We keep losing orders from people who build small dispensing, inspection and drilling machines. They want a ready-made motorised linear stage, one axis and enclosed, that they bolt down and drive with a servo they already own. I want our own one with 200 mm of stroke, lying flat, carrying 88 kg, with the load's centre up to 100 mm off the middle of the carriage. It has to push 694 N continuously, reach 400 mm/s and come back to the same spot within ±0.02 mm. Chips and dust must stay out of the works over the whole stroke, though nobody is asking for an IP rating. Greasing must not mean taking it apart.

The servo is the usual 60 mm, 400 W type: 1.27 N m rated, 3.8 N m peak, 3,000 rpm, 14 mm shaft 30 mm long, 50 mm pilot, four M5 on a 70 mm circle. The customer fits it, so leave it off. Without it the stage must stay under 550 mm long, 140 mm wide and 85 mm high, with everything that sticks out, and under 7 kg. It gets bolted down from above with M5 screws and must go back to the same place after removal. Tooling goes on with M6. Customers also hang their own limit sensors on the side with M3 screws.

Plan on 1,200 a year and a works cost of about €420. We have a general machine shop with turning, milling, grinding, sheet metal, welding and an assembly room. Outside we have regular suppliers for castings, forgings, mouldings, profiles, rubber, heat treatment and plating, plus the usual bearing and fastener dealers.

---

**What the servo leaves me**

The motor is given, so I start there. A belt is the cheap way to move a carriage, but a small pulley that advances 100 mm a turn gives only 1.27 × 2π / 0.1 = 80 N. It would need a reducer of about 9:1 to reach 694 N. A ball screw does it directly, and the lead is nearly forced. At 3,000 rpm a 5 mm lead gives 250 mm/s, which is too slow. A 20 mm lead at 90% efficiency gives 1.27 × 2π × 0.9 / 0.02 = 359 N, which is too weak. A 10 mm lead gives 500 mm/s and 718 N.

I take a 16 mm screw. Its bearing centres are 401 mm apart; with a 13 mm root and both ends treated as hinged, it whirls at about 9,600 rpm, three times the working speed. A rolled C7 screw serves the cost aim. Repeatability doesn't need a ground one, because lead error repeats.

The motor sits in line. Folded back beside a 120 mm body it would make 180 mm, and on top of a 58 mm body 118 mm. Both break the limits, while in line I have length to spare.

**A guide inside the walls**

Two bought 15 mm rails with 34 mm blocks, on either side of a 48 mm nut flange, take 116 mm before any wall or gap. That could fit in 140 mm, but two rails and four blocks are a large purchase against €420. Instead I put hardened bars into the walls of an extruded body and matching bars into an extruded slider, with 4 mm balls between. At 1,200 a year the two dies are worth having. The body's section is about 2,430 mm², so 410 mm of 6063-T6 weighs 2.7 kg. In steel it would be 7.8 kg, over the limit by itself.

The ball rows lie 78 mm apart, at screw height. Each side has 60 balls, 27 of them in the loaded row. The payload weighs 863 N, or 19 N per ball, as flare and crown leave 23 bearing fully in each row. Set 100 mm off along the stroke, it tips the carriage with 86 N m. The thrust acts at the pads, 43 mm above the screw, and adds 30 N m. Over both rows the squares of the ball distances sum to 35,400 mm², so the outermost takes 116,000 × 46.0 / 35,400 = 151 N more. That makes 170 N vertically, or about 240 N along its 45° contact.

The grooves are gothic arches of 2.08 mm radius, so one row on each side carries load in every direction. Their ends are flared and crowned so that balls pick up load gently. The bars are 100Cr6, pressed in with 0.04 mm of interference and locked by lips rolled over their front edges. Both arches of the body are then finished with a form wheel in one set-up, and the slider's likewise. The spacing stays constant along the stroke, and balls picked in 0.002 mm steps set a light preload.

Acetal caps turn the balls through a 5 mm radius into a stainless tube in the slider. The caps, their inner guides and the strip ramps are small mouldings, which this volume pays for. A wire in the raceway's root relief keeps the loaded row in place when the carriage is out of the body.

**Closing the top while something passes through it**

A fixed lid with arms reaching round it leaves two long slots to seal. I use one thin steel strip over the 66 mm opening, held down by magnets and passing through the carriage. The slider's 63 mm neck comes up through the opening, and ramps lift the strip 9.5 mm over the slider. Hard 301 stainless is magnetic enough to be held. At 0.1 mm thick on a 25 mm radius it sees 200,000 × 0.1 / 50 = 400 MPa, under half the 965 MPa yield of full-hard 301, so it only bends elastically. Rollers lay it down again beyond the slider.

The slider is 110 mm long and the ramps and rollers need room at each end, so the moulded ABS cover is 200 mm. Rubber wipers clean the raceways ahead of each cap.

**Length, stops and screw ends**

I allow 5 mm of overtravel at each end. The body then adds up: 110 slider + 210 travel + 2 × 23 of exposed bumper + 22 and 12 of bosses + 10 of nut flange = 410 mm. Polyurethane sleeves round the screw meet the slider at one end and the nut flange at the other.

Two 7001 angular contact bearings in the drive block take thrust both ways. At 3.8 N m the screw pushes 3.8 × 2π × 0.9 / 0.01 = 2,150 N. The four M3 screws of the bearing cover then carry 540 N each, or 107 MPa. A 6000 bearing at the far end slides in its bore, so the screw can grow. The coupling is rated at 4 N m, just above the motor's peak.

No dowels fix the drive block and end cap to the body. Each floats 0.25 mm on its M5 screws until the carriage, run up to it, has centred it. This saves holding the screw bores true to the guide across three pieces. Both end 2.5 mm above the underside of the feet, so they never touch the customer's plate.

**What the customer touches**

Ten M5 screws go in from above through open side pockets. A 5 mm hole and a slot, 300 mm apart in one foot, take locating pins. The carriage has six pads at 75 mm with eight M6 threads and two 5 mm dowel holes. A slot along each side takes M3 screws and square nuts for sensors. Motor and sensor leads stay on the frame, so no cable moves. One nipple feeds the nut and both ball circuits through drilled passages.

**Putting it together**

Bars go in first and are finished in place. The slider gets its tubes, caps, balls, screw and ramps, then slides into the body. End plates follow loosely, then bearings, centring and tightening to 6 N m. Next come coupling, bracket and window. The strip is clamped at the motor end, the rollers and cover go on, and the strip is drawn tight with 6 to 10 N and clamped at the far end. For service, the window comes off to reach the coupling's clamp screws.

**Check against the brief**

- Stroke 200 mm: met, with 5 mm over at each end. The slider stays fully inside the raceways.
- 88 kg, 100 mm off centre: to be tested. I estimate 2,300 MPa of contact stress from that payload and the continuous thrust together. Above about 250 N m in pitch the contact reaches the edge of the root relief; the case here is 116 N m, or 179 N m at the servo's peak torque.
- 694 N: 718 N at the nut at 90% efficiency, so wipers, seals, strip and guide may drag only 24 N between them. To be tested; if they drag more, an 8 mm lead gives 898 N and still 400 mm/s.
- 400 mm/s: met, 500 mm/s at 3,000 rpm.
- ±0.02 mm: to be tested. The nut's order must first name a preload or a limit on play, since play shows when the carriage returns from the other side.
- Size: met, 490 × 123.5 × 75 mm against 550 × 140 × 85, the width taken over the grease nipple.
- Mass under 7 kg: met on an estimate of 6.43 kg.
- Servo: met. Its 60 mm flange reaches 30 mm below the screw, so on feet 2 mm shorter it would touch the machine's plate. These feet hold the screw 32 mm up, which gives the flange 32 − 30 = 2 mm of air.
- M5 hold-down, relocation, M6 tooling, M3 sensors and outside greasing: met.
- Chips and dust: to be tested. The strip is held by magnets, not a gasket.
- €420: not costed; dies, ball screw and arch finishing need quotes before release. Extruded body and slider, built-in guide, rolled screw and small moulds serve it.

Open points and limits:

- Finishing the arches in place needs a form wheel for long grooves, which has to be arranged.
- I estimate that the strip's arch clears the cover's roof by only 1.4 mm, so its tension matters. If it rubs at 6 N, roof and pads must rise.
- A full-speed crash with full payload carries about 11 J. I expect the bumper to give 8 mm, to 113 mm of travel, with a peak of about 2 × (11 / 0.008 + 2,150) = 7,000 N if the servo still pushes. With the load level with the pads, that tips the carriage with (7,000 − 2,150) × 0.043 + 86 = 295 N m, past the guide's 250. The drive must cut its torque at the limit sensors, which the buyer has yet to be asked. The ramps meet the strip clamps just past 117 mm.
- A ball screw runs backwards, so anyone who stands the stage upright needs a motor with a brake.

design.py (build123d, millimetres) builds the pieces and their assembly, and ends with product, the parts list, where each made piece names the folder of its shop programs. Its other words: bodies: what moves as one, the first standing still; joins: how the copies of a body hold; joints: a tree, each at 0 in the pose drawn; flexible: thin and springy; stops: copies that meet at the end of a range; couples: gears, screws, belts and cables; order: each copy with the way it comes from, and how far; show: about six seconds of the product at work; set: formed after fitting; bends: pressed aside as the other moves; carries: the load of its use; yearly: how many are made in a year; spec: the ratings, loads, sizes and flows of such a product; tools: tool points with their payload; unit: two parts of one bought reducer or screw. Part 1 of 2:

FILE: design.py
"""Strip-sealed ball-screw stage, 120 wide, 200 stroke, with an empty in-line bracket for a 60 mm servo."""

import math

from build123d import *


# The axis
STROKE = 200
OVERTRAVEL = 5  # at each end, up to the bumpers
TRAVEL = STROKE / 2 + OVERTRAVEL
LEAD = 10
AXIS_Z = 32  # the flange of a 60 mm servo reaches 30 down from here

# Threads and fits
PITCH = {3: 0.5, 4: 0.7, 5: 0.8, 6: 1}  # ISO 261 coarse
CLEARANCE = {3: 3.4, 4: 4.5, 5: 5.5}  # ISO 273 medium
LEAD_IN = 0.5
DOWEL_D, DOWEL_L = 4, 12  # ISO 8734, m6
DOWEL_PRESS_D, DOWEL_IN = DOWEL_D - 0.02, 7  # the P7 hole that holds a dowel, and how far it is pressed in
DOWEL_SLIP_D, DOWEL_HOLE = DOWEL_D + 0.02, DOWEL_IN + 1  # the F7 hole of the piece that comes off it

# Body
BODY_L, BODY_W = 410, 120
LEDGE_Z = 39.5
TOP_W, TOP_Z = 95, 58
BAND_Z, BAND_STEP = 12, 0.5  # datum band along the foot, milled in one set-up with the raceway seats
BASE_PIN_X, BASE_PIN_Y, BASE_PIN_D, BASE_PIN_DEEP, BASE_SLOT_L = 150, -36, 5, 6, 8  # an H7 hole and a slot for ISO 8734 pins
RELIEF_W, RELIEF_H = 50, 2.8  # under the base, between its feet
SLOT_Z, SLOT_MOUTH, SLOT_H, SLOT_LIP, SLOT_DEEP = 53.8, 3.3, 5.8, 1.3, 3.8  # sensor slot, for M3 screws and DIN 562 square nuts
ENTRY_L, ENTRY_R, ENTRY_DEEP = 5, 10, 1.6  # a notch in its lips, at mid length, lets the nuts in
FLOOR_Z, FLOOR_W, SLOPE_Z = 10, 60, 19
MOUTH_W, LIP_Z, LIP_ROOT_Z = 66, 54, 50.5  # opening under the strip
VOID_Y, VOID_Z = (42.5, 49.5), (14.5, 25)  # chamber in each wall
MAGNET_Y, MAGNET_W, MAGNET_T = 38, 6, 1.5
BASE_HOLE_Y, BASE_PITCH, BASE_END = 54, 100, 30
BASE_HOLES_X = [BODY_L / 2 - BASE_END - k * BASE_PITCH for k in range(4)] + [BASE_END - BODY_L / 2]
POCKET_W, POCKET_Z = 11, 33.5  # for ISO 4762 M5 hold-down screws
END_SCREWS = [(s * y, z) for s in (-1, 1) for y, z in ((46.5, 8.5), (55, 32.5))]
END_THREAD = 12

# Ball guide; at rest it bears 600 N m in pitch. The bars are first pressed into body and slider, and locked by rolled lips;
# a form wheel then finishes both arches of each in one set-up, so that their spacing is the same all along the stroke.
BALL_D, ROW_Y = 4, 39  # the balls are picked in steps of 0.002 for a light preload
ROW_BALLS, TURN_STEP = 27, 48  # balls in a straight row; degrees between those in a turn
TURN_R, CHANNEL_D = 5, 4.4
TURN_Y, RETURN_Y = ROW_Y - TURN_R, ROW_Y - 2 * TURN_R
GUIDE_GAP = 0.5  # from the line of the balls to each raceway's face
RACE_H, RACE_T, RACE_EDGE = 8, 5, 0.5
RACE_PRESS = 0.04  # a bar is so much higher than its seat
RACE_LIP, FURROW_OFF = 0.8, 1.4  # a roller's furrow beside the seat pushes a lip over each front chamfer
FURROW = RACE_LIP / math.sqrt(2)
ARCH_R, CONTACT_ANGLE = 0.52 * BALL_D, 45  # gothic arch, with four points of contact
ARCH_OFF = (ARCH_R - BALL_D / 2) * math.sin(math.radians(CONTACT_ANGLE))
ARCH_MOUTH_L, ARCH_MOUTH, CROWN_L, CROWN = 1.5, 0.3, 8, 0.02  # each end is flared and crowned, so that a ball takes its load gently
WIRE_D, WIRE_Y, WIRE_BEND_R = 1, 2.8, 1.5  # the retainer, measured from the line of the balls
ROOT_D, TRACK_ROOT_Y, RACEWAY_ROOT_Y = 1.5, 1.8, WIRE_Y + 0.2  # relief at the arch's root; the retainer runs in the raceway's
TUBE_D, TUBE_HOLE = 6, 6.1  # lines each return bore
TUBE_PORT_D = 1.5  # lets grease in
MOUTH_EASE, MOUTH_EASE_L = 0.3, 1.5  # chamfers where tube and cap meet
RACE_SHORT = 0.2  # a bar or a tube is so much shorter than its seat
WALL_Y, FLANK_Y = ROW_Y + GUIDE_GAP, ROW_Y - GUIDE_GAP

# Return cap, its guide and its wiper
RETURN_L, RETURN_H, RETURN_IN, RETURN_CORNER = 9, 21, 8.5, 3
RETURN_SCREWS = [(-3, -7), (-3, 7)]  # from the middle of the turn
RETURN_CORES = [(y, s * z) for y, z in ((1.8, 6), (-6.3, 4.3)) for s in (-1, 1)]
RETURN_CORE_D, RETURN_FLOOR = 2.4, 1.5
RETURN_THREAD = 10.5
PEG_D, PEG_L, PEG_HOLE, PEG_DEEP = 5.3, 1.5, 5.5, 2  # hollow pegs round the screws
CAP_PEG_D = PEG_HOLE - 0.1  # these hold the turn in line with tube and track
SPOOL_R, SPOOL_PLAY, SPOOL_PRESS = 3.6, 0.1, 0.06  # the guide's flat ends are snug in the cap, which carries it to the slider
SCOOP_D, SCOOP_X = 3.4, 3.8  # fills the raceway's arch, and backs the tongue
TONGUE_W, TONGUE_X = 1.2, 1.7  # carries the turn's outer wall on into the raceway's relief, so that no ball meets its tip
HOOK_Y, HOOK_SLOT_DEEP, HOOK_PLAY, HOOK_L = 2, 1.3, 0.2, 4  # the retainer's ends lie behind the caps, and pass through wiper and plate
HOOK_HOLE_D, WIPER_HOLE_D = 1.3, 1.5
WIPER_T, WIPER_PLATE_T, WIPER_PRESS = 1.5, 1, 0.2  # the lip stands so far into the groove
COLLAR_L = 1.25  # the screws clamp the plate on these collars, and squeeze the wiper by a sixth
DRAFT = 0.6

# Slider
SLIDER_L, TABLE_W, PAD_W, PAD_Z = 110, 115, 10.5, 75
PAD_GAP, PAD_GAP_Z = (11, 22), 72  # the cover bridges the rails here
PAD_HOLES_X, PAD_HOLES_Y = (-47.5, -30, 30, 47.5), 52.5  # M6
PAD_DOWEL_D, PAD_DOWEL_DEEP = 5, 6  # H7, for ISO 8734 pins
DECK_Z, UNDER_Z, WING_Z = 67, 59, 60
NECK_W, NECK_Z, SHOULDER_Z = 63, 49, 44.5
KEEL_W, KEEL_Z, FLANK_Z = 62, 14, 20
NECK_VOID_W, NECK_VOID_Z = 32, (50.5, 60.5)
PASSAGE_D = 20  # round the screw
GREASE_X, GREASE_Z, GREASE_D = -21.5, 64.5, 3
RISER_Y, RISER_D = -22, 5  # grease passage up from the keel
GREASE_REACH, PORT_DRILL = TABLE_W / 2 + RISER_Y - 1, 9.5
GREASE_RING_D, GREASE_RING_W = 31, 3  # groove round the nut
GREASE_WELL_D, GREASE_WELL_DEEP = 7, 8  # behind each track; it reaches round the return tube
PORT_THREAD = 7.5  # M6, for the nipple and the plug
FLAG_HOLES_X, FLAG_Z, FLAG_THREAD = (0, 6), 64, 5  # M3, for a sensor flag

# Ball screw 16 x 10, cut to order; its flange nut has the mounting sizes of DIN 69051, and an oil hole to order
SCREW_D = 16
JOURNAL_D, JOURNAL_L, LOCK_THREAD_L = 12, 36, 14  # M12 x 1 at its end
DRIVE_END_D, DRIVE_END_L = 10, 15
TAIL_D, TAIL_L = 10, 11
CLIP_GROOVE_D, CLIP_GROOVE_W, CLIP_T = 9.6, 1.1, 1  # DIN 471 10 x 1
NUT_D, NUT_L, NUT_FLANGE_D, NUT_FLANGE_T, NUT_FLATS = 28, 57, 48, 10, 40
NUT_SEAT_D, NUT_SEAT_L, NUT_THREAD = NUT_D + 0.02, 48, 12  # H7
NUT_SCREWS = [(19 * math.cos(math.radians(a)), 19 * math.sin(math.radians(a))) for a in (0, 45, 135, 180, 225, 315)]

# Drive block and end cap; x is measured from the face on the body
PLATE_T, PLATE_EDGE = 13, 1
PLATE_LIFT = 2.5  # each floats 0.25 on its screws until the ball screw has centred it, and so stands back from feet and datum bands
END_BORE_D, END_BORE_DEEP = 9.5, 6  # for ISO 4762 M5
BOSS_D, LIP_D, LIP_T = 42, 22, 2
BUMPER_D, BUMPER_BORE, BUMPER_L, BUMPER_IN = 28, 19, 27, 4  # polyurethane, 95 Shore A
BUMPER_SEAT_D, BUMPER_GROOVE_D, BUMPER_GROOVE_W = 27.2, 27.8, 2.5  # the seat's rim bites into it, and it swells again behind
BLOCK_BOSS = BODY_L / 2 - TRAVEL - SLIDER_L / 2 - (BUMPER_L - BUMPER_IN)
CAP_BOSS = BLOCK_BOSS - NUT_FLANGE_T
BEARING_W, FIXED_D, FLOAT_D, FLOAT_PLAY = 8, 28, 26, 1  # 7001 and 6000 in H7 bores
FIXED_X = BUMPER_IN + LIP_T - BLOCK_BOSS
FLOAT_X = BUMPER_IN + LIP_T - CAP_BOSS + FLOAT_PLAY
THREAD_L = BODY_L + FIXED_X + FLOAT_X
RECESS_D, RECESS_X = 41, 2  # H7, holds the bearing cover and centres the bracket
RETAINER_D, RETAINER_T, RETAINER_BORE, RETAINER_RELIEF = 40, 4, 17, 23.5
RETAINER_SPIGOT_D, RETAINER_GAP = FIXED_D - 0.1, 0.4  # the gap lets it clamp the outer rings at their narrowest
RETAINER_SPIGOT_L = RECESS_X + RETAINER_GAP - FIXED_X - 2 * BEARING_W
RETAINER_SCREWS = [(0, 17), (17, 0), (0, -17), (-17, 0)]
RETAINER_THREAD = 7.5
SPACER_D, SPACER_BORE, SPACER_L = 16, 12.1, 9
LOCK_FLATS, LOCK_D, LOCK_T, LOCK_SET_Z = 19, 24, 8, 5.8
SEAL_CAP_T, SEAL_CAP_SQUEEZE = 4, 0.3

# Motor bracket; x is measured from the face on the drive block, y and z from the axis
BRACKET_L, BRACKET_W, BRACKET_H, BRACKET_EDGE = 54, 62, 59, 1.5
BRACKET_BORE = 40
BRACKET_WALL, BRACKET_WALL_BORE = 5, 36
SPIGOT_D, SPIGOT_L = RECESS_D - 0.03, 2.5
PILOT_D, PILOT_DEEP = 50, 3.5  # H7, for a 60 mm servo flange
MOTOR_PCD = 70  # four M5, for a 60 mm servo flange
MOTOR_THREAD = 9
MOTOR_HOLES = [(MOTOR_PCD / 2 * math.cos(math.radians(a)), MOTOR_PCD / 2 * math.sin(math.radians(a))) for a in (45, 135, 225, 315)]
BRACKET_SCREWS = [(17.5 * a, 17.5 * b) for a, b in ((1, 1), (-1, 1), (-1, -1), (1, -1))]
ACCESS_D = 7.5  # lets the M4 heads down to the rear wall
BRACKET_DOWEL_Y = 26
WINDOW_X, WINDOW_W, WINDOW_T, WINDOW_R, WINDOW_PLAY = 26, 47, 2, 4, 0.2
WINDOW_SCREWS = [(19.5 * a, 19.5 * b) for a, b in ((1, 1), (-1, 1), (-1, -1), (1, -1))]
WINDOW_SINK_D = 6.72  # ISO 10642 M3
WINDOW_THREAD, WINDOW_DRILL = 9.5, 10.5
OPENING_L, OPENING_W, OPENING_R, OPENING_Z = 34, 37, 3.5, 6

# Disc coupling
COUPLING_X = FIXED_X + JOURNAL_L - PLATE_T  # against the journal's end
COUPLING_D, HUB_L, DISC_GAP = 32, 16, 3
MOTOR_SHAFT_D = 14  # of a 400 W servo; 30 long, it ends 1 short of the output hub
HUB_SCREW_R, HUB_SCREW_Z, HUB_SCREW_SEAT, HUB_BOLT_R = 11, 4.5, 4, 11.5
COUPLING_TURN = 225  # where the clamp slits point

# Sealing strip, its clamps, ramps and rollers
STRIP_W, STRIP_L = 86, 434
STRIP_T = 0.1  # hard rolled, and so magnetic; it bends at 400 MPa
STRIP_TOP_Z, STRIP_R, STRIP_SLOPE = 67.5, 25, 25  # over the slider
STRIP_SLOT_L = 5
CREST_X = SLIDER_L / 2 + STRIP_R * math.tan(math.radians(STRIP_SLOPE / 2))
FOOT_X = CREST_X + (STRIP_TOP_Z - TOP_Z) / math.tan(math.radians(STRIP_SLOPE))
CLAMP_L, CLAMP_W, CLAMP_T, CLAMP_CORNER = 88, 10, 1.2, 1
CLAMP_X, CLAMP_SCREW_Y = 7.5, 35.5
CLAMP_THREAD = 8
RAMP_Z, RAMP_TIP_Z, RAMP_WALL = 58.6, 60.2, 1.6
RAMP_CELLS, RAMP_RIB, CELL_DEEP = 6, 1.2, 14.5
CHEEK_L, CHEEK_Y, CHEEK_TOP = 35, (43.4, 46.4), (68, 64.5)
TAB_W, TAB_T, TAB_Z = 62, 3, 52.3
RAMP_SCREWS, RAMP_THREAD = [(-25, 55.7), (25, 55.7)], 8.5
ROLLER_D, ROLLER_BORE, ROLLER_L, ROLLER_X = 6, 3, 86.5, 31.5
ROLLER_Z = TOP_Z + STRIP_T + ROLLER_D / 2
AXLE_D, AXLE_L, AXLE_HOLE = 2.8, 97, 2.9  # the walls of the cover keep the axle in

# Carriage cover
COVER_L, COVER_W, NOSE_W, COVER_MID_L = 200, 120, 94, 121
SHOULDER_X, COVER_CORNER = 62.5, 3.5  # where the cover begins to narrow
COVER_Z, COVER_TOP_Z, STEP_Z, NOSE_Z = 59, 74, 70.5, 67
NOSE_CROWN, NOSE_R, COVER_EDGE, COVER_DRAFT = (81, 70.2), 200, 0.8, 1
COVER_T = COVER_TOP_Z - PAD_GAP_Z
PAD_PLAY, PAD_WINDOW_Y = 0.3, 58.1
CATCH_Y, CATCH_Z, CATCH_D = 56.4, 61, 12  # ledges under the slider's wings
BARB_X, BARB_L, BARB_GRIP, BARB_Z = 38.5, 12, 0.8, CATCH_Z - 0.3
NOSE_GAP = 0.8  # lets a nose pass over the strip clamp when the bumper gives
HEAD_GAP_W, HEAD_GAP_Z, HEAD_GAP_R = 8, 61.6, 2  # and over the heads of its screws
RIBS_X, RIB_T, RIB_H, RIB_L = (-48, 48), 1.2, 1.5, 90  # the middle of the roof stays free, as the strip arches up there
NOTCHES = [(GREASE_X, 13, 69.5, 4), (4, 14, 69, 1)]  # middle, width, top and corner: for the nipple and the flag

LOW = (Align.CENTER, Align.CENTER, Align.MIN)
HIGH = (Align.CENTER, Align.CENTER, Align.MAX)


def outline(corners):
    """A face through corners (x, y) or (x, y, radius)."""
    with BuildSketch() as sketch:
        Polygon(*[c[:2] for c in corners], align=None)
        for x, y, radius in (c for c in corners if len(c) > 2 and c[2]):
            fillet(sketch.vertices().sort_by_distance((x, y))[0], radius)
    return sketch.sketch


def both_sides(half):
    """The corners of one half, followed by their mirror images."""
    return half + [(-c[0], *c[1:]) for c in reversed(half)]


def box_corners(x0, x1, y0, y1, radius=0):
    return [(x0, y0, radius), (x1, y0, radius), (x1, y1, radius), (x0, y1, radius)]


def along_x(x, y=0, z=AXIS_Z, way=1):
    """A place whose z axis points along the stage, or against it."""
    return Plane((x, y, z), (0, 1, 0), (way, 0, 0)).location


def along_y(x, y, z, way=1):
    """A place whose z axis points across the stage."""
    return Plane((x, y, z), (1, 0, 0), (0, way, 0)).location


def drill_depth(size, thread):
    return thread + 3 * PITCH[size]


def tapped_hole(size, thread):
    CounterBoreHole((size - PITCH[size]) / 2, size / 2, thread, drill_depth(size, thread))


def pointed_hole(d, deep, angle):
    """A drilled hole with the cone that the drill's point leaves."""
    Cylinder(d / 2, deep, align=HIGH, mode=Mode.SUBTRACT)
    with Locations((0, 0, -deep)):
        Cone(0, d / 2, d / 2 / math.tan(math.radians(angle / 2)), align=HIGH, mode=Mode.SUBTRACT)


def cored_hole(d, deep):
    """A moulded hole, with draft."""
    Cone(d / 2 - deep * math.tan(math.radians(DRAFT)), d / 2, deep, align=HIGH, mode=Mode.SUBTRACT)


def seat(d, deep):
    """A flat-bottomed bore with a lead-in."""
    Cylinder(d / 2, deep, align=HIGH, mode=Mode.SUBTRACT)
    Cone(d / 2, d / 2 + LEAD_IN, LEAD_IN, align=HIGH, mode=Mode.SUBTRACT)


# ---------------------------------------------------------------- frame


def race_seat(face, way, stock, rolled):
    """The corners of a bar's seat from the top down, sunk along way from the face; its lips stand open until they are rolled."""
    floor, half = face + way * (RACE_T - stock), RACE_H / 2 - stock
    furrow = [(face, half + FURROW_OFF + FURROW), (face + way * FURROW, half + FURROW_OFF), (face, half + FURROW_OFF - FURROW)]
    upper = [*furrow, (face, half - RACE_LIP), (face + way * RACE_LIP, half), (floor, half)] if rolled else [(face, half), (floor, half)]
    return [(y, AXIS_Z + z) for y, z in upper] + [(y, AXIS_Z - z) for y, z in reversed(upper)]


def body_section(stock=0, rolled=False):
    """Outline and chambers of the extrusion; stock stays under the feet, on the datum bands and in the raceway seats."""
    side, top = BODY_W / 2, TOP_W / 2
    groove = MAGNET_W / 2 + 0.1
    half = [
        (RELIEF_W / 2 - RELIEF_H - stock, RELIEF_H), (RELIEF_W / 2, -stock), (side + stock, -stock),
        (side + stock, BAND_Z - stock), (side - BAND_STEP, BAND_Z + BAND_STEP), (side - BAND_STEP, LEDGE_Z, 0.5), (top, LEDGE_Z, 0.8),
        (top, SLOT_Z - SLOT_MOUTH / 2), (top - SLOT_LIP, SLOT_Z - SLOT_MOUTH / 2), (top - SLOT_LIP, SLOT_Z - SLOT_H / 2),
        (top - SLOT_DEEP, SLOT_Z - SLOT_H / 2, 0.5), (top - SLOT_DEEP, SLOT_Z + SLOT_H / 2, 0.5),
        (top - SLOT_LIP, SLOT_Z + SLOT_H / 2), (top - SLOT_LIP, SLOT_Z + SLOT_MOUTH / 2), (top, SLOT_Z + SLOT_MOUTH / 2),
        (top, TOP_Z, 0.8), (MAGNET_Y + groove, TOP_Z), (MAGNET_Y + groove, TOP_Z - MAGNET_T),
        (MAGNET_Y - groove, TOP_Z - MAGNET_T), (MAGNET_Y - groove, TOP_Z),
        (MOUTH_W / 2, TOP_Z, 0.5), (MOUTH_W / 2, LIP_Z, 1), (WALL_Y, LIP_ROOT_Z, 2),
        *race_seat(WALL_Y, 1, stock, rolled),
        (WALL_Y, SLOPE_Z, 3), (FLOOR_W / 2, FLOOR_Z, 3),
    ]
    return both_sides(half), [box_corners(s * VOID_Y[0], s * VOID_Y[1], *VOID_Z, 2) for s in (-1, 1)]


def make_body(rolled=True):
    corners, chambers = body_section(rolled=rolled)
    with BuildPart() as body:
        with BuildSketch(Plane.YZ):
            add(outline(corners))
            for chamber in chambers:
                add(outline(chamber), mode=Mode.SUBTRACT)
        extrude(amount=BODY_L / 2, both=True)
        with BuildSketch(Plane.XY.offset(POCKET_Z)):  # pockets, open to the side
            with Locations([(x, s * (BASE_HOLE_Y + POCKET_W / 2)) for x in BASE_HOLES_X for s in (-1, 1)]):
                SlotCenterToCenter(POCKET_W, POCKET_W, rotation=90)
        extrude(amount=LEDGE_Z - POCKET_Z + 1, mode=Mode.SUBTRACT)
        with Locations([(x, s * BASE_HOLE_Y, 0) for x in BASE_HOLES_X for s in (-1, 1)]):
            Hole(CLEARANCE[5] / 2, LEDGE_Z)
        for way in (-1, 1):
            with Locations([along_x(way * BODY_L / 2, y, z, way) for y, z in END_SCREWS]):
                tapped_hole(5, END_THREAD)
        with Locations(Location((BASE_PIN_X, BASE_PIN_Y, 0), (180, 0, 0))):
            Hole(BASE_PIN_D / 2, BASE_PIN_DEEP + 0.5)
        with BuildSketch():
            with Locations((-BASE_PIN_X, BASE_PIN_Y)):
                SlotOverall(BASE_SLOT_L, BASE_PIN_D)
        extrude(amount=BASE_PIN_DEEP, mode=Mode.SUBTRACT)
        with BuildSketch(Plane.XY.offset(SLOT_Z)):  # entries of the sensor slots
            with GridLocations(0, TOP_W + 2 * (ENTRY_R - ENTRY_DEEP), 1, 2):
                SlotCenterToCenter(ENTRY_L, 2 * ENTRY_R)
        extrude(amount=SLOT_H / 2, both=True, mode=Mode.SUBTRACT)
    return body.part


def arch(end):
    """The room of a ball groove: what two rounds share, each flared and crowned toward its ends."""
    half = [(end, 0), (end, ARCH_R + ARCH_MOUTH), (end - ARCH_MOUTH_L, ARCH_R + CROWN), (end - CROWN_L, ARCH_R)]
    with BuildPart() as groove:
        for z, mode in ((ARCH_OFF, Mode.ADD), (-ARCH_OFF, Mode.INTERSECT)):
            with BuildSketch(Plane((0, -ARCH_OFF, z), (-1, 0, 0), (0, 0, 1))):
                add(outline(both_sides(half)))
            revolve(axis=Axis((0, -ARCH_OFF, z), (1, 0, 0)), mode=mode)
    return groove.part


def race(length, root_y):
    """A hardened bar with a ball groove; the origin lies on the line of the balls."""
    back, half, end = GUIDE_GAP + RACE_T, (RACE_H + RACE_PRESS) / 2, (length - RACE_SHORT) / 2
    with BuildPart() as bar:
        with BuildSketch(Plane.YZ) as section:
            add(outline(box_corners(GUIDE_GAP, back, -half, half)))
            chamfer(section.vertices().group_by(Axis.X)[-1], RACE_EDGE)  # leads it into its seat
            chamfer(section.vertices().group_by(Axis.X)[0], RACE_LIP + RACE_PRESS / 2)  # takes the lips
            SlotCenterToCenter(2 * root_y, ROOT_D, mode=Mode.SUBTRACT)
        extrude(amount=end, both=True)
        add(arch(end), mode=Mode.SUBTRACT)
    return bar.part


def make_raceway():
    return race(BODY_L, RACEWAY_ROOT_Y)


def make_track():
    return race(SLIDER_L, TRACK_ROOT_Y)


def plate_corners():
    side, top = BODY_W / 2 - BAND_STEP, TOP_W / 2
    return both_sides([(side, PLATE_LIFT, 0.5), (side, LEDGE_Z, 0.5), (top, LEDGE_Z), (top, TOP_Z - PLATE_EDGE), (top - PLATE_EDGE, TOP_Z)])


def end_plate(boss, bore):
    """What drive block and end cap share: the plate, a boss with the bumper's seat, and a bearing bore behind a lip."""
    with BuildPart() as plate:
        with BuildSketch(Plane.YZ):
            add(outline(plate_corners()))
        extrude(amount=PLATE_T)
        with Locations(along_x(0, way=-1)):
            Cylinder(BOSS_D / 2, boss, align=LOW)
        chamfer(plate.edges().sort_by(Axis.X)[0], LEAD_IN)
        with Locations(along_x(-boss, way=-1)):
            seat(BUMPER_SEAT_D, BUMPER_IN)
            Hole(LIP_D / 2)
        with Locations(along_x(BUMPER_IN - boss, way=-1)):
            Cylinder(BUMPER_GROOVE_D / 2, BUMPER_GROOVE_W, align=LOW, mode=Mode.SUBTRACT)
        with Locations(along_x(PLATE_T)):
            Hole(bore / 2, PLATE_T + boss - BUMPER_IN - LIP_T)
        with Locations([along_x(PLATE_T, y, z) for y, z in END_SCREWS]):
            CounterBoreHole(CLEARANCE[5] / 2, END_BORE_D / 2, END_BORE_DEEP)
        with BuildSketch(Plane.YZ.offset(PLATE_T)):  # the upper counterbores open to the sides
            with Locations([(y + math.copysign(END_BORE_D / 2, y), z) for y, z in END_SCREWS[1::2]]):
                Rectangle(END_BORE_D, END_BORE_D)
        extrude(amount=-END_BORE_DEEP, mode=Mode.SUBTRACT)
        with Locations([(CLAMP_X, s * CLAMP_SCREW_Y, TOP_Z) for s in (-1, 1)]):
            tapped_hole(3, CLAMP_THREAD)
    return plate.part


def make_drive_block():
    with BuildPart() as block:
        add(end_plate(BLOCK_BOSS, FIXED_D))
        with Locations(along_x(PLATE_T)):
            seat(RECESS_D, PLATE_T - RECESS_X)
        with Locations(along_x(RECESS_X)):
            seat(FIXED_D, 1)
            with Locations(RETAINER_SCREWS):
                tapped_hole(3, RETAINER_THREAD)
        with Locations([along_x(PLATE_T, y, AXIS_Z + z) for y, z in BRACKET_SCREWS]):
            Hole(4 / 2)  # M4
        with Locations(along_x(PLATE_T, BRACKET_DOWEL_Y)):
            Hole(DOWEL_PRESS_D / 2, DOWEL_HOLE + 1)
    return block.part


def make_end_cap():
    with BuildPart() as cap:
        add(end_plate(CAP_BOSS, FLOAT_D))
        with Locations(along_x(PLATE_T)):
            seat(FLOAT_D, 1)
    return cap.part


def bracket_corners():
    y, z, e = BRACKET_W / 2, BRACKET_H / 2, BRACKET_EDGE
    return both_sides([(y - e, -z), (y, e - z), (y, z - e), (y - e, z)])


def make_motor_bracket():
    top = BRACKET_H / 2
    with BuildPart() as bracket:
        with BuildSketch(Plane.YZ):
            add(outline(bracket_corners()))
        extrude(amount=BRACKET_L)
        chamfer(bracket.faces().sort_by(Axis.X)[-1].edges(), LEAD_IN)
        with Locations(along_x(0, z=0, way=-1)):
            Cylinder(SPIGOT_D / 2, SPIGOT_L, align=LOW)
        chamfer(bracket.edges().sort_by(Axis.X)[0], LEAD_IN)
        with Locations(along_x(BRACKET_L, z=0)):
            CounterBoreHole(BRACKET_WALL_BORE / 2, BRACKET_BORE / 2, BRACKET_L - BRACKET_WALL)
            seat(PILOT_D, PILOT_DEEP)
            with Locations(BRACKET_SCREWS):
                CounterBoreHole(CLEARANCE[4] / 2, ACCESS_D / 2, BRACKET_L - BRACKET_WALL)
            with Locations(MOTOR_HOLES):
                tapped_hole(5, MOTOR_THREAD)
        with Locations(along_x(0, BRACKET_DOWEL_Y, 0, -1)):
            Hole(DOWEL_SLIP_D / 2, DOWEL_HOLE)
        on_top = Plane((WINDOW_X, 0, top), (1, 0, 0), (0, 0, 1))
        with BuildSketch(on_top):  # the window lies flush in this recess
            RectangleRounded(WINDOW_W + 2 * WINDOW_PLAY, WINDOW_W + 2 * WINDOW_PLAY, WINDOW_R + WINDOW_PLAY)
        extrude(amount=-WINDOW_T, mode=Mode.SUBTRACT)
        with BuildSketch(on_top):
            RectangleRounded(OPENING_L, OPENING_W, OPENING_R)
        extrude(amount=OPENING_Z - top, mode=Mode.SUBTRACT)
        with Locations([(WINDOW_X + x, y, top - WINDOW_T) for x, y in WINDOW_SCREWS]):
            CounterBoreHole((3 - PITCH[3]) / 2, 3 / 2, WINDOW_THREAD, WINDOW_DRILL)
    return bracket.part


def make_window():
    with BuildPart() as window:
        with BuildSketch():
            RectangleRounded(WINDOW_W, WINDOW_W, WINDOW_R)
        extrude(amount=WINDOW_T)
        with Locations([(x, y, WINDOW_T) for x, y in WINDOW_SCREWS]):
            CounterSinkHole(CLEARANCE[3] / 2, WINDOW_SINK_D / 2, counter_sink_angle=90)
    return window.part


def make_bearing_cover():
    with BuildPart() as cover:
        Cylinder(RETAINER_D / 2, RETAINER_T, align=LOW)
        Cylinder(RETAINER_SPIGOT_D / 2, RETAINER_SPIGOT_L, align=HIGH)
        rims = cover.edges().filter_by(GeomType.CIRCLE).sort_by(Axis.Z)
        chamfer([rims[0], rims[-1]], 0.3)
        with Locations(Location((0, 0, -RETAINER_SPIGOT_L), (180, 0, 0))):  # the relief clears the inner rings
            CounterBoreHole(RETAINER_BORE / 2, RETAINER_RELIEF / 2, RETAINER_SPIGOT_L)
        with Locations(RETAINER_SCREWS):
            Hole(CLEARANCE[3] / 2)
    return cover.part


def make_spacer():
    with BuildPart() as spacer:
        Cylinder(SPACER_D / 2, SPACER_L, align=LOW)
        Hole(SPACER_BORE / 2)
        chamfer(spacer.edges().filter_by(GeomType.CIRCLE), 0.3)
    return spacer.part


def make_bumper():
    with BuildPart() as bumper:
        Cylinder(BUMPER_D / 2, BUMPER_L, align=LOW)
        Hole(BUMPER_BORE / 2)
    return bumper.part


def make_sealing_strip():
    shift = STRIP_T * math.tan(math.radians(STRIP_SLOPE / 2))
    under = both_sides([(-STRIP_L / 2, TOP_Z), (-FOOT_X, TOP_Z, STRIP_R + STRIP_T), (-CREST_X, STRIP_TOP_Z, STRIP_R)])
    over = both_sides([(STRIP_L / 2, TOP_Z + STRIP_T), (FOOT_X + shift, TOP_Z + STRIP_T, STRIP_R), (CREST_X + shift, STRIP_TOP_Z + STRIP_T, STRIP_R + STRIP_T)])
    with BuildPart() as strip:
        with BuildSketch(Plane.XZ):
            add(outline(under + over))
        extrude(amount=STRIP_W / 2, both=True)
        with BuildSketch(Plane.XY.offset(TOP_Z)):  # slots, so that it can be drawn flat before it is clamped
            with GridLocations(BODY_L + 2 * CLAMP_X, 2 * CLAMP_SCREW_Y, 2, 2):
                SlotOverall(STRIP_SLOT_L, CLEARANCE[3])
        extrude(amount=1, both=True, mode=Mode.SUBTRACT)
    return strip.part


def make_strip_clamp():
    with BuildPart() as clamp:
        with BuildSketch():
            RectangleRounded(CLAMP_W, CLAMP_L, CLAMP_CORNER)
            with GridLocations(0, 2 * CLAMP_SCREW_Y, 1, 2):
                Circle(CLEARANCE[3] / 2, mode=Mode.SUBTRACT)
        extrude(amount=CLAMP_T)
    return clamp.part


# ---------------------------------------------------------------- carriage


def slider_section(stock=0, rolled=False):
    """Outline and chamber of the extrusion; stock stays on the pads and in the track seats."""
    edge, rail = TABLE_W / 2, TABLE_W / 2 - PAD_W
    half = [
        (KEEL_W / 2, KEEL_Z, 2), (FLANK_Y, FLANK_Z, 1),
        *reversed(race_seat(FLANK_Y, -1, stock, rolled)),
        (FLANK_Y, SHOULDER_Z, 1), (NECK_W / 2, NECK_Z, 2), (NECK_W / 2, UNDER_Z, 0.8),
        (rail, UNDER_Z, 1), (rail + WING_Z - UNDER_Z, WING_Z, 1), (edge, WING_Z), (edge, PAD_Z + stock), (rail, PAD_Z + stock), (rail, DECK_Z, 1),
    ]
    return both_sides(half), box_corners(-NECK_VOID_W / 2, NECK_VOID_W / 2, *NECK_VOID_Z, 3)


def return_screws():
    return [(s * (TURN_Y + y), AXIS_Z + z) for s in (-1, 1) for y, z in RETURN_SCREWS]


def make_slider(rolled=True):
    corners, chamber = slider_section(rolled=rolled)
    with BuildPart() as slider:
        with BuildSketch(Plane.YZ):
            add(outline(corners))
            add(outline(chamber), mode=Mode.SUBTRACT)
            with Locations((0, AXIS_Z)):
                Circle(PASSAGE_D / 2, mode=Mode.SUBTRACT)
        extrude(amount=SLIDER_L / 2, both=True)

        # Pads
        with Locations([(s * sum(PAD_GAP) / 2, 0, PAD_GAP_Z) for s in (-1, 1)]):
            Box(PAD_GAP[1] - PAD_GAP[0], TABLE_W, PAD_Z - PAD_GAP_Z, align=LOW, mode=Mode.SUBTRACT)
        with Locations([(x, s * PAD_HOLES_Y, PAD_Z) for x in PAD_HOLES_X for s in (-1, 1)]):
            CounterSinkHole(6 / 2, 6 / 2 + LEAD_IN, PAD_Z - UNDER_Z, 90)  # M6
        with Locations([(0, s * PAD_HOLES_Y, PAD_Z) for s in (-1, 1)]):
            CounterSinkHole(PAD_DOWEL_D / 2, PAD_DOWEL_D / 2 + LEAD_IN, PAD_DOWEL_DEEP + 0.5, 90)

        # Catches for the cover
        with BuildSketch(Plane.XY.offset(WING_Z)):
            with GridLocations(2 * BARB_X, 2 * CATCH_Y + CATCH_D, 2, 2):
                SlotCenterToCenter(BARB_L, CATCH_D)
        extrude(amount=CATCH_Z - WING_Z, mode=Mode.SUBTRACT)

        # Seat of the nut
        with Locations(along_x(-SLIDER_L / 2, way=-1)):
            seat(NUT_SEAT_D, NUT_SEAT_L)
            with Locations(NUT_SCREWS):
                tapped_hole(5, NUT_THREAD)

        # Return tubes, return caps and ramps
        for way in (-1, 1):
            with Locations([along_x(way * SLIDER_L / 2, s * RETURN_Y, way=way) for s in (-1, 1)]):
                CounterSinkHole(TUBE_HOLE / 2, TUBE_HOLE / 2 + MOUTH_EASE, SLIDER_L / 2, 90)
            for places, thread in ((return_screws(), RETURN_THREAD), (RAMP_SCREWS, RAMP_THREAD)):
                with Locations([along_x(way * SLIDER_L / 2, y, z, way) for y, z in places]):
                    tapped_hole(3, thread)
                    Hole(PEG_HOLE / 2, PEG_DEEP)

        # Grease: in from the nipple, down the riser, then across to the nut and both return tubes
        with Locations(along_y(GREASE_X, -TABLE_W / 2, GREASE_Z, -1)):
            CounterBoreHole(RISER_D / 2, 6 / 2, PORT_THREAD, PORT_DRILL)
            pointed_hole(GREASE_D, GREASE_REACH, 118)
        with Locations(Location((GREASE_X, RISER_Y, KEEL_Z), (180, 0, 0))):
            Hole(6 / 2, PORT_THREAD)  # M6, for the plug
            pointed_hole(RISER_D, GREASE_Z - KEEL_Z, 140)
        with Locations(along_y(GREASE_X, 0, AXIS_Z)):
            Hole(GREASE_D / 2, FLANK_Y)
        with Locations([along_y(GREASE_X, s * (FLANK_Y - RACE_T), AXIS_Z, s) for s in (-1, 1)]):
            pointed_hole(GREASE_WELL_D, GREASE_WELL_DEEP, 118)
        with Locations(along_x(GREASE_X)):
            Cylinder(GREASE_RING_D / 2, GREASE_RING_W, mode=Mode.SUBTRACT)
        with Locations([along_y(x, -TABLE_W / 2, FLAG_Z, -1) for x in FLAG_HOLES_X]):
            tapped_hole(3, FLAG_THREAD)
    return slider.part


def make_return_tube():
    """The balls come back through it; it goes in either way round."""
    with BuildPart() as tube:
        Cylinder(TUBE_D / 2, SLIDER_L - RACE_SHORT)
        Hole(CHANNEL_D / 2)
        chamfer(tube.edges().filter_by(GeomType.CIRCLE).group_by(SortBy.RADIUS)[0], MOUTH_EASE)
        with Locations([along_y(0, 0, s * GREASE_X) for s in (-1, 1)]):
            Hole(TUBE_PORT_D / 2)
    return tube.part


def retainer_corners():
    """The wire's centre line; the origin lies on the line of the balls."""
    leg, hook = SLIDER_L / 2 + RETURN_L - HOOK_SLOT_DEEP + HOOK_PLAY + WIRE_D / 2, HOOK_Y - TURN_R
    return both_sides([(-leg - HOOK_L, hook), (-leg, hook), (-leg, WIRE_Y)])


def make_ball_retainer():
    """Keeps the loaded row in its track while the carriage is out of the body."""
    with BuildPart() as retainer:
        with BuildLine() as path:
            FilletPolyline(retainer_corners(), radius=WIRE_BEND_R)
        with BuildSketch(Plane(path.line @ 0, z_dir=path.line % 0)):
            Circle(WIRE_D / 2)
        sweep()
    return retainer.part


def hook_slot():
    """The slot in a cap's back that the retainer lies in, with room for both of its bends."""
    floor, top = RETURN_L - HOOK_SLOT_DEEP, TURN_R + WIRE_Y - WIRE_D / 2
    with BuildPart() as slot:
        with BuildSketch():
            add(outline([(RETURN_L, HOOK_Y - WIRE_D), (RETURN_L, top + WIRE_D), (floor - WIRE_D, top + WIRE_D), (floor - WIRE_D, top), (floor, top - WIRE_D), (floor, HOOK_Y + WIRE_D)]))
        extrude(amount=TONGUE_W / 2, both=True)
    return slot.part


def return_corners():
    return box_corners(-RETURN_IN, FLANK_Y - TURN_Y, -RETURN_H / 2, RETURN_H / 2, RETURN_CORNER)


def make_return_cap():
    """Turns the balls round; the origin is the middle of the turn, on the slider's end face."""
    lean = math.tan(math.radians(DRAFT))
    with BuildPart() as cap:
        with BuildSketch(Plane.YZ.offset(RETURN_L)):
            add(outline(return_corners()))
        extrude(amount=-RETURN_L, taper=DRAFT)
        with Locations(along_x(RETURN_L, TURN_R, 0, -1)):
            Cone(SCOOP_D / 2, SCOOP_D / 2 - lean * (RETURN_L - SCOOP_X), RETURN_L - SCOOP_X, align=LOW)
        with BuildSketch(Plane.YZ.offset(RETURN_L - HOOK_SLOT_DEEP)):  # the tongue, on which the retainer lies
            add(outline(box_corners(TURN_R, TURN_R + WIRE_Y - WIRE_D / 2, -TONGUE_W / 2, TONGUE_W / 2)))
        extrude(amount=TONGUE_X + HOOK_SLOT_DEEP - RETURN_L, taper=DRAFT)
        add(hook_slot(), mode=Mode.SUBTRACT)
        with BuildSketch(Plane.YZ):
            Rectangle(TURN_R, CHANNEL_D, align=(Align.MIN, Align.CENTER))
            Rectangle(SPOOL_R, 2 * SPOOL_R, align=(Align.MIN, Align.CENTER))
            with Locations((TURN_R, 0)):
                Circle(CHANNEL_D / 2)
        revolve(axis=Axis.Z, mode=Mode.SUBTRACT)
        with Locations(along_x(0, -TURN_R, 0)):  # eases the way in from the tube
            Cone(CHANNEL_D / 2 + MOUTH_EASE, BALL_D / 2 - MOUTH_EASE, MOUTH_EASE_L, align=LOW, mode=Mode.SUBTRACT)
        with Locations([along_x(0, y, z, -1) for y, z in RETURN_SCREWS]):
            Cylinder(CAP_PEG_D / 2, PEG_L, align=LOW)
        with Locations([along_x(RETURN_L, y, z) for y, z in RETURN_SCREWS]):
            Cylinder(PEG_D / 2, COLLAR_L, align=LOW)
        with Locations([along_x(-PEG_L, y, z, -1) for y, z in RETURN_SCREWS]):
            cored_hole(CLEARANCE[3] + 0.2, PEG_L + RETURN_L + COLLAR_L)
        with Locations([along_x(0, y, z, -1) for y, z in RETURN_CORES]):  # keep the walls even
            cored_hole(RETURN_CORE_D, RETURN_L - RETURN_FLOOR)
    return cap.part


def make_return_guide():
    """The inner wall of the turn: half a spool."""
    with BuildPart() as guide:
        with BuildSketch(Plane.YZ):
            Rectangle(SPOOL_R - SPOOL_PLAY, 2 * SPOOL_R + SPOOL_PRESS, align=(Align.MIN, Align.CENTER))
            with Locations((TURN_R, 0)):
                Circle(CHANNEL_D / 2, mode=Mode.SUBTRACT)
        revolve(axis=Axis((0, 0, 0), (0, 0, -1)), revolution_arc=180)
    return guide.part


def wiper_corners():
    """The cap's outline, notched for its collars, with a lip that fills the raceway's arch and relief."""
    (y, z), r, top, flank = RETURN_SCREWS[1], PEG_D / 2, RETURN_H / 2, FLANK_Y - TURN_Y
    lip, tab, slant = BALL_D / 2 + WIPER_PRESS, (ROOT_D + WIPER_PRESS) / 2, math.radians(30)
    half = [
        (TURN_R + RACEWAY_ROOT_Y + tab, tab, 0.7), (TURN_R + (lip - tab * math.sin(slant)) / math.cos(slant), tab), (TURN_R + lip * math.tan(slant), lip, lip), (flank, lip),
        (flank, top, RETURN_CORNER), (y + r, top), (y + r, z - r, 2.5), (y - r, z - r, 2.5), (y - r, top), (-RETURN_IN, top, 2.5),
    ]
    return [*half, *((c[0], -c[1], *c[2:]) for c in reversed(half))]


def make_wiper():
    with BuildPart() as wiper:
        with BuildSketch():
            add(outline(wiper_corners()))
            with Locations((HOOK_Y, 0)):
                Circle(WIPER_HOLE_D / 2, mode=Mode.SUBTRACT)
        extrude(amount=WIPER_T)
    return wiper.part


def make_wiper_plate():
    with BuildPart() as plate:
        with BuildSketch():
            add(outline(return_corners()))
            with Locations(RETURN_SCREWS):
                Circle(CLEARANCE[3] / 2, mode=Mode.SUBTRACT)
            with Locations((HOOK_Y, 0)):
                Circle(HOOK_HOLE_D / 2, mode=Mode.SUBTRACT)
        extrude(amount=WIPER_PLATE_T)
    return plate.part


def ramp_cells():
    """The pockets that core the ramp out from its back."""
    pitch = (2 * CHEEK_Y[0] + RAMP_RIB) / RAMP_CELLS
    lean, fall = math.tan(math.radians(DRAFT)), math.tan(math.radians(STRIP_SLOPE))
    low, high, knee = RAMP_Z + RAMP_WALL, STRIP_TOP_Z - RAMP_WALL, CREST_X - SLIDER_L / 2 - 1
    with BuildPart() as cells:
        for k in range(RAMP_CELLS):
            y = (k - (RAMP_CELLS - 1) / 2) * pitch
            for x in (0, knee, CELL_DEEP):
                with BuildSketch(Plane.YZ.offset(x)):
                    half = (pitch - RAMP_RIB) / 2 - lean * x
                    add(outline(box_corners(y - half, y + half, low + lean * x, high - lean * x - fall * max(x - knee, 0), 0.3)))
            loft(ruled=True)
    return cells.part


def make_strip_ramp():
    """Lifts the strip over the slider, and carries the roller that lays it down; x starts at the slider's end face."""
    lean, crest = math.tan(math.radians(DRAFT)), CREST_X - SLIDER_L / 2
    tip = crest + (STRIP_TOP_Z - RAMP_TIP_Z) / math.tan(math.radians(STRIP_SLOPE))
    with BuildPart() as ramp:
        with BuildSketch(Plane.XZ):
            add(outline([(-1, RAMP_Z - lean), (tip, RAMP_Z + lean * tip), (tip, RAMP_TIP_Z, 0.5), (crest, STRIP_TOP_Z, STRIP_R), (-1, STRIP_TOP_Z)]))
        extrude(amount=sum(CHEEK_Y) / 2, both=True)
        split(bisect_by=Plane.YZ)
        for s in (-1, 1):  # cheeks
            for x, top in zip((0, CHEEK_L), CHEEK_TOP):
                with BuildSketch(Plane.YZ.offset(x)):
                    add(outline(box_corners(s * (CHEEK_Y[0] + lean * x), s * (CHEEK_Y[1] - lean * x), RAMP_Z + lean * x, top)))
            loft(ruled=True)
        with BuildSketch(Plane.YZ):  # the tab that is screwed to the slider
            add(outline(both_sides([(TAB_W / 2, TAB_Z, 3), (TAB_W / 2, RAMP_Z + 1)])))
        extrude(amount=TAB_T, taper=DRAFT)
        add(ramp_cells(), mode=Mode.SUBTRACT)
        with Locations([along_x(0, y, z, -1) for y, z in RAMP_SCREWS]):
            Cylinder(PEG_D / 2, PEG_L, align=LOW)
            Hole(CLEARANCE[3] / 2, TAB_T)
        with Locations(along_y(ROLLER_X, 0, ROLLER_Z)):
            Hole(AXLE_HOLE / 2)
    return ramp.part


def make_roller():
    with BuildPart() as roller:
        Cylinder(ROLLER_D / 2, ROLLER_L)
        Hole(ROLLER_BORE / 2)
    return roller.part


def make_roller_axle():
    with BuildPart() as axle:
        Cylinder(AXLE_D / 2, AXLE_L)
    return axle.part


def cover_form(wall=0):
    """The cover as one solid; with its wall given, the room inside it."""
    step = COVER_MID_L / 2 - wall
    slant = math.atan2((COVER_W - NOSE_W) / 2, COVER_L / 2 - SHOULDER_X)
    shoulder = (SHOULDER_X - wall * math.tan(slant / 2), COVER_W / 2 - wall, COVER_CORNER - wall)
    nose = (COVER_L / 2 - wall, NOSE_W / 2 - wall * math.tan(math.pi / 4 - slant / 2), COVER_CORNER - wall)
    plan = both_sides([(x, -y, r) for x, y, r in (shoulder, nose)] + [nose, shoulder])
    side = both_sides([
        (COVER_L / 2 + 1, COVER_Z - 1), (COVER_L / 2 + 1, NOSE_Z - wall), (NOSE_CROWN[0], NOSE_CROWN[1] - wall, NOSE_R),
        (step + 0.5, STEP_Z - wall, 0.5 + wall / 2), (step, COVER_TOP_Z - wall, 1.5 - wall / 2),
    ])
    with BuildPart() as form:
        with BuildSketch(Plane.XZ):
            add(outline(side))
        extrude(amount=COVER_W, both=True)
        with BuildSketch(Plane.XY.offset(COVER_Z)):
            add(outline(plan))
        extrude(amount=PAD_Z - COVER_Z, taper=COVER_DRAFT, mode=Mode.INTERSECT)
        if not wall:
            roofs = form.faces().filter_by(lambda f: f.normal_at().Z > 0.1)
            walls = form.faces().filter_by(lambda f: 0 < f.normal_at().Z < 0.1)
            fillet([e for e in roofs.edges() if e in walls.edges()], COVER_EDGE)
    return form.part


def cover_windows():
    """The six windows for the pads, and under four of them the slots that free the barbs."""
    pads = [(0, 2 * PAD_GAP[0])] + [(s * (SLIDER_L / 2 + PAD_GAP[1]) / 2, SLIDER_L / 2 - PAD_GAP[1]) for s in (-1, 1)]
    cuts = [(x, length + 2 * PAD_PLAY, PAD_GAP_Z - 1) for x, length in pads] + [(s * BARB_X, BARB_L + 2, BARB_Z) for s in (-1, 1)]
    lean, inner = math.tan(math.radians(DRAFT)), TABLE_W / 2 - PAD_W - PAD_PLAY
    with BuildPart() as windows:
        for x, length, low in cuts:
            with BuildSketch(Plane.YZ.offset(x)):
                add(outline([(inner - lean * (low - PAD_GAP_Z), low), (PAD_WINDOW_Y + lean * (low - BARB_Z), low), (PAD_WINDOW_Y + lean * (PAD_Z - BARB_Z), PAD_Z), (inner - lean * (PAD_Z - PAD_GAP_Z), PAD_Z)]))
            extrude(amount=length / 2, both=True)
        mirror(about=Plane.XZ)
    return windows.part


def cover_notches():
    with BuildPart() as notches:
        with BuildSketch(Plane.XZ.offset(COVER_W / 2 - 2 * COVER_T)):
            for x, width, top, corner in NOTCHES:
                flare = (top - COVER_Z) * math.tan(math.radians(3))
                add(outline([(x - width / 2 - flare, COVER_Z), (x + width / 2 + flare, COVER_Z), (x + width / 2, top, corner), (x - width / 2, top, corner)]))
        extrude(amount=3 * COVER_T)
        with Locations([(s * COVER_L / 2, 0, COVER_Z) for s in (-1, 1)]):
            Box(3 * COVER_T, CLAMP_L + 1, NOSE_GAP, align=LOW)
        with BuildSketch(Plane.YZ.offset(-COVER_L / 2), Plane.YZ.offset(COVER_L / 2)):
            half = HEAD_GAP_W / 2
            for y in (-CLAMP_SCREW_Y, CLAMP_SCREW_Y):
                add(outline([(y - half - 0.5, COVER_Z), (y + half + 0.5, COVER_Z), (y + half, HEAD_GAP_Z, HEAD_GAP_R), (y - half, HEAD_GAP_Z, HEAD_GAP_R)]))
        extrude(amount=1.5 * COVER_T, both=True)
    return notches.part


def make_carriage_cover():
    hook, root = TABLE_W / 2 - BARB_GRIP, COVER_W / 2 - COVER_T / 2
    with BuildPart() as cover:
        add(cover_form())
        add(cover_form(COVER_T), mode=Mode.SUBTRACT)
        with BuildSketch(Plane.XY.offset(PAD_GAP_Z)):
            with Locations([(x, 0) for x in RIBS_X]):
                Rectangle(RIB_T, RIB_L)
        extrude(amount=-RIB_H, taper=COVER_DRAFT)
        add(cover_windows(), mode=Mode.SUBTRACT)
        add(cover_notches(), mode=Mode.SUBTRACT)
        with BuildSketch(Plane.YZ.offset(-BARB_X), Plane.YZ.offset(BARB_X)):  # barbs that catch under the slider's wings
            add(outline([(TABLE_W / 2, COVER_Z), (root, COVER_Z), (root, BARB_Z), (hook, BARB_Z), (hook, BARB_Z - 0.4)]))
            mirror(about=Plane.YZ)
        extrude(amount=BARB_L / 2, both=True)
    return cover.part


# ---------------------------------------------------------------- bought parts


def make_ball_screw():
    """The shoulder for the fixed bearings lies on z = 0, the ball thread above it."""
    with BuildPart() as screw:
        Cylinder(SCREW_D / 2, THREAD_L, align=LOW)
        chamfer(screw.edges().filter_by(GeomType.CIRCLE), 0.5)
        Cylinder(JOURNAL_D / 2, JOURNAL_L, align=HIGH)
        Cylinder(DRIVE_END_D / 2, JOURNAL_L + DRIVE_END_L, align=HIGH)
        Cylinder(TAIL_D / 2, THREAD_L + TAIL_L, align=LOW)
        ends = screw.edges().filter_by(GeomType.CIRCLE).sort_by(Axis.Z)
        chamfer([ends[0], ends[-1]], 0.5)
        for z, d, width in ((THREAD_L + BEARING_W, CLIP_GROOVE_D, CLIP_GROOVE_W), (LOCK_THREAD_L - JOURNAL_L, JOURNAL_D - 1.4, 1.5)):
            with BuildSketch(Plane.XY.offset(z)):  # the circlip's groove and the thread's run-out
                Circle(SCREW_D / 2)
                Circle(d / 2, mode=Mode.SUBTRACT)
            extrude(amount=width, mode=Mode.SUBTRACT)
    return screw.part


def make_ball_nut():
    """The flange seats on z = 0."""
    with BuildPart() as nut:
        Cylinder(NUT_FLANGE_D / 2, NUT_FLANGE_T, align=HIGH)
        Box(NUT_FLANGE_D, NUT_FLATS, NUT_FLANGE_T, align=HIGH, mode=Mode.INTERSECT)
        with Locations(NUT_SCREWS):
            Hole(CLEARANCE[5] / 2)
        Cylinder(NUT_D / 2, NUT_L - NUT_FLANGE_T, align=LOW)
        chamfer(nut.edges().filter_by(GeomType.CIRCLE).sort_by(Axis.Z)[-1], 0.8)
        Hole(SCREW_D / 2)
        with Locations((0, 0, -NUT_FLANGE_T), (0, 0, NUT_L - NUT_FLANGE_T)):  # seats of its wipers
            Hole(11, 1)
        with Locations(Location((0, NUT_D / 2, SLIDER_L / 2 + GREASE_X), (90, 0, 0))):  # oil hole
            Hole(1, NUT_D / 2)
    return nut.part


def make_inner_ring(bore, shoulder):
    with BuildPart() as ring:
        Cylinder(shoulder / 2, BEARING_W, align=LOW)
        Hole(bore / 2)
    return ring.part

def make_outer_ring(outside, shoulder):
    with BuildPart() as ring:
        Cylinder(outside / 2, BEARING_W, align=LOW)
        chamfer(ring.edges().filter_by(GeomType.CIRCLE), 0.3)
        Hole(shoulder / 2 + 0.05)
        with Locations((0, 0, 0), (0, 0, BEARING_W)):  # the seals lie a little under the faces
            Hole(outside / 2 - 2.5, 0.3)
    return ring.part


def make_lock_nut():
    with BuildPart() as nut:
        Cylinder(LOCK_D / 2, LOCK_T, align=LOW)
        Box(LOCK_FLATS, LOCK_FLATS, LOCK_T, align=LOW, mode=Mode.INTERSECT)
        Hole(JOURNAL_D / 2)
        with Locations(Location((0, LOCK_FLATS / 2, LOCK_SET_Z), (90, 0, 0))):  # M3 set screw
            Hole(3 / 2, LOCK_FLATS / 2)
    return nut.part


def make_circlip():
    inner = CLIP_GROOVE_D / 2
    with BuildPart() as clip:
        with BuildSketch():
            with Locations((0, 0.36)):
                Circle(inner + 1.44)
            with Locations((0, -0.6 * inner)):
                Rectangle(8.4, inner + 3.3, align=(Align.CENTER, Align.MAX))
            Circle(inner + 3.3, mode=Mode.INTERSECT)
            Circle(inner, mode=Mode.SUBTRACT)
            Rectangle(2.4, 3 * inner, align=(Align.CENTER, Align.MAX), mode=Mode.SUBTRACT)
            with Locations((-2.7, -6), (2.7, -6)):
                Circle(0.75, mode=Mode.SUBTRACT)
        extrude(amount=CLIP_T)
    return clip.part


def make_sealing_cap():
    with BuildPart() as cap:
        Cylinder(FLOAT_D / 2 + SEAL_CAP_SQUEEZE, SEAL_CAP_T, align=LOW)
        chamfer(cap.edges().filter_by(GeomType.CIRCLE), LEAD_IN)
        Hole(FLOAT_D / 2 - 1.5, SEAL_CAP_T - 1.5)
    return cap.part


def make_coupling_hub(bore):
    """A slit clamp hub; its outer face lies on z = 0."""
    collar = 2 * HUB_SCREW_Z
    with BuildPart() as hub:
        Cylinder(COUPLING_D / 2, HUB_L, align=LOW)
        chamfer(hub.edges().filter_by(GeomType.CIRCLE), 0.4)
        Hole(bore / 2)
        with PolarLocations(HUB_BOLT_R, 2, 90):  # access to the disc bolts
            Hole(2.25, 8)
        Box(COUPLING_D, 1, collar, align=(Align.MIN, Align.CENTER, Align.MIN), mode=Mode.SUBTRACT)
        with Locations((0, 0, collar)):
            Box(COUPLING_D, COUPLING_D, 1, align=(Align.MIN, Align.CENTER, Align.MIN), mode=Mode.SUBTRACT)
        with Locations(along_y(HUB_SCREW_R, HUB_SCREW_SEAT, HUB_SCREW_Z)):
            Cylinder(3, COUPLING_D, align=LOW, mode=Mode.SUBTRACT)
            Hole(CLEARANCE[3] / 2, HUB_SCREW_SEAT)
            Hole(3 / 2)
    return hub.part


def make_coupling_discs():
    with BuildPart() as discs:
        Cylinder(COUPLING_D / 2 - 0.5, DISC_GAP / 2)
        Hole(MOTOR_SHAFT_D / 2 + 0.5)
        for start, align in ((0, LOW), (90, HIGH)):  # bushes, bolted to each hub in turn
            with PolarLocations(HUB_BOLT_R, 2, start):
                Cylinder(3, DISC_GAP / 2, align=align)
    return discs.part


def make_grease_nipple():
    with BuildPart() as nipple:
        Cylinder(3, 5.5, align=HIGH)
        chamfer(nipple.edges().group_by(Axis.Z)[0], 0.6)
        with BuildSketch():
            RegularPolygon(3.5, 6, major_radius=False)
        extrude(amount=2)
        with BuildSketch(Plane.XZ):
            Polygon((0, 2), (2, 2), (2, 3), (2.5, 3.6), (2.5, 4.4), (1.3, 6), (0, 6), align=None)
        revolve(axis=Axis.Z)
        with Locations((0, 0, -5.5)):
            Hole(1.25, 7.5)
        with Locations((0, 0, 6)):
            Hole(0.7, 0.5)
    return nipple.part


def make_magnet_strip():
    with BuildPart() as magnet:
        Box(BODY_L - 1, MAGNET_W, MAGNET_T, align=HIGH)
    return magnet.part


def make_ball():
    with BuildPart() as ball:
        Sphere(BALL_D / 2)
    return ball.part


def make_dowel():
    with BuildPart() as pin:
        Cylinder(DOWEL_D / 2, DOWEL_L, align=LOW)
        chamfer(pin.edges().filter_by(GeomType.CIRCLE), 0.4)
    return pin.part


def hex_socket(top, flats, deep):
    with BuildPart() as socket:
        with BuildSketch(Plane.XY.offset(top)):
            RegularPolygon(flats / 2, 6, major_radius=False)
        extrude(amount=-deep)
    return socket.part


def make_cap_screw(size, length):
    """ISO 4762."""
    head, flats = {3: (5.5, 2.5), 4: (7, 3), 5: (8.5, 4)}[size]
    with BuildPart() as screw:
        Cylinder(head / 2, size, align=LOW)
        Cylinder(size / 2, length, align=HIGH)
        rims = screw.edges().filter_by(GeomType.CIRCLE).sort_by(Axis.Z)
        chamfer([rims[0], rims[-1]], size / 10)
        add(hex_socket(size, flats, 0.55 * size), mode=Mode.SUBTRACT)
    return screw.part


def make_button_screw(length):
    """ISO 7380, M3."""
    with BuildPart() as screw:
        with BuildSketch(Plane.XZ):
            with BuildLine():
                Polyline((1.2, 1.65), (0, 1.65), (0, -length), (1.15, -length), (1.5, 0.35 - length), (1.5, 0), (2.85, 0), (2.85, 0.25))
                RadiusArc((2.85, 0.25), (1.2, 1.65), -3.2)
            make_face()
        revolve(axis=Axis.Z)
        add(hex_socket(1.65, 2, 1.1), mode=Mode.SUBTRACT)
    return screw.part


def make_countersunk_screw(length):
    """ISO 10642, M3."""
    with BuildPart() as screw:
        Cylinder(1.5, length, align=HIGH)
        chamfer(screw.edges().sort_by(Axis.Z)[0], 0.3)
        Cone(1.5, WINDOW_SINK_D / 2, WINDOW_SINK_D / 2 - 1.5, align=HIGH)
        add(hex_socket(0, 2, 1.3), mode=Mode.SUBTRACT)
    return screw.part


def make_set_screw(size, length):
    """ISO 4026."""
    with BuildPart() as screw:
        Cylinder(size / 2, length, align=HIGH)
        chamfer(screw.edges().sort_by(Axis.Z)[0], 0.12 * size)
        add(hex_socket(0, size / 2, 0.4 * length), mode=Mode.SUBTRACT)
    return screw.part


# ---------------------------------------------------------------- assembly


def on_turn(end, side, angle):
    """A point (x, y) on the centre line of a turn: -90 degrees at the tube, 90 at the track."""
    return end * (SLIDER_L / 2 + TURN_R * math.cos(math.radians(angle))), side * (TURN_Y + TURN_R * math.sin(math.radians(angle)))


def ball_places():
    row = [(SLIDER_L / 2 - 0.6) * (2 * k / (ROW_BALLS - 1) - 1) for k in range(ROW_BALLS)]
    straight = [(x, side * y) for y in (ROW_Y, RETURN_Y) for side in (1, -1) for x in row]
    return straight + [on_turn(end, side, k * TURN_STEP) for end in (1, -1) for side in (1, -1) for k in (-1, 0, 1)]


if __name__ == "__main__":
    block_at = Location((BODY_L / 2, 0, 0))
    ends = [block_at, Location((-BODY_L / 2, 0, 0), (0, 0, 180))]
    cap_at = ends[1]
    bracket_at = Location((BODY_L / 2 + PLATE_T, 0, AXIS_Z))
    window_at = bracket_at * Location((WINDOW_X, 0, BRACKET_H / 2 - WINDOW_T))
    lock_at = block_at * along_x(FIXED_X + 2 * BEARING_W + SPACER_L)
    coupling_at = bracket_at * along_x(COUPLING_X, z=0) * Rotation(0, 0, COUPLING_TURN)
    hubs = [coupling_at, coupling_at * Location((0, 0, 2 * HUB_L + DISC_GAP), (180, 0, 0))]
    ramps = [Location((SLIDER_L / 2, 0, 0)), Location((-SLIDER_L / 2, 0, 0), (0, 0, 180))]
    turns = [Location((a * SLIDER_L / 2, b * TURN_Y, AXIS_Z), turn) for a, b, turn in ((1, 1, (0, 0, 0)), (1, -1, (180, 0, 0)), (-1, 1, (0, 180, 0)), (-1, -1, (0, 0, 180)))]
    ball, tube, retainer, screw_m3x8 = make_ball(), make_return_tube(), make_ball_retainer(), make_button_screw(8)
    raceway, track, magnet, bumper, clamp = make_raceway(), make_track(), make_magnet_strip(), make_bumper(), make_strip_clamp()
    return_cap, return_guide, wiper, wiper_plate = make_return_cap(), make_return_guide(), make_wiper(), make_wiper_plate()
    ramp, roller, axle = make_strip_ramp(), make_roller(), make_roller_axle()
    fixed_inner, fixed_outer = make_inner_ring(JOURNAL_D, 17), make_outer_ring(FIXED_D, 17)
    end_screw, nut_screw, bracket_screw, window_screw = make_cap_screw(5, 16), make_cap_screw(5, 20), make_cap_screw(4, 16), make_countersunk_screw(8)
    screw_m3x10, screw_m3x12, screw_m3x20 = make_cap_screw(3, 10), make_cap_screw(3, 12), make_cap_screw(3, 20)

    assembly = Compound(children=[
        Location() * make_body(),  # Body-1
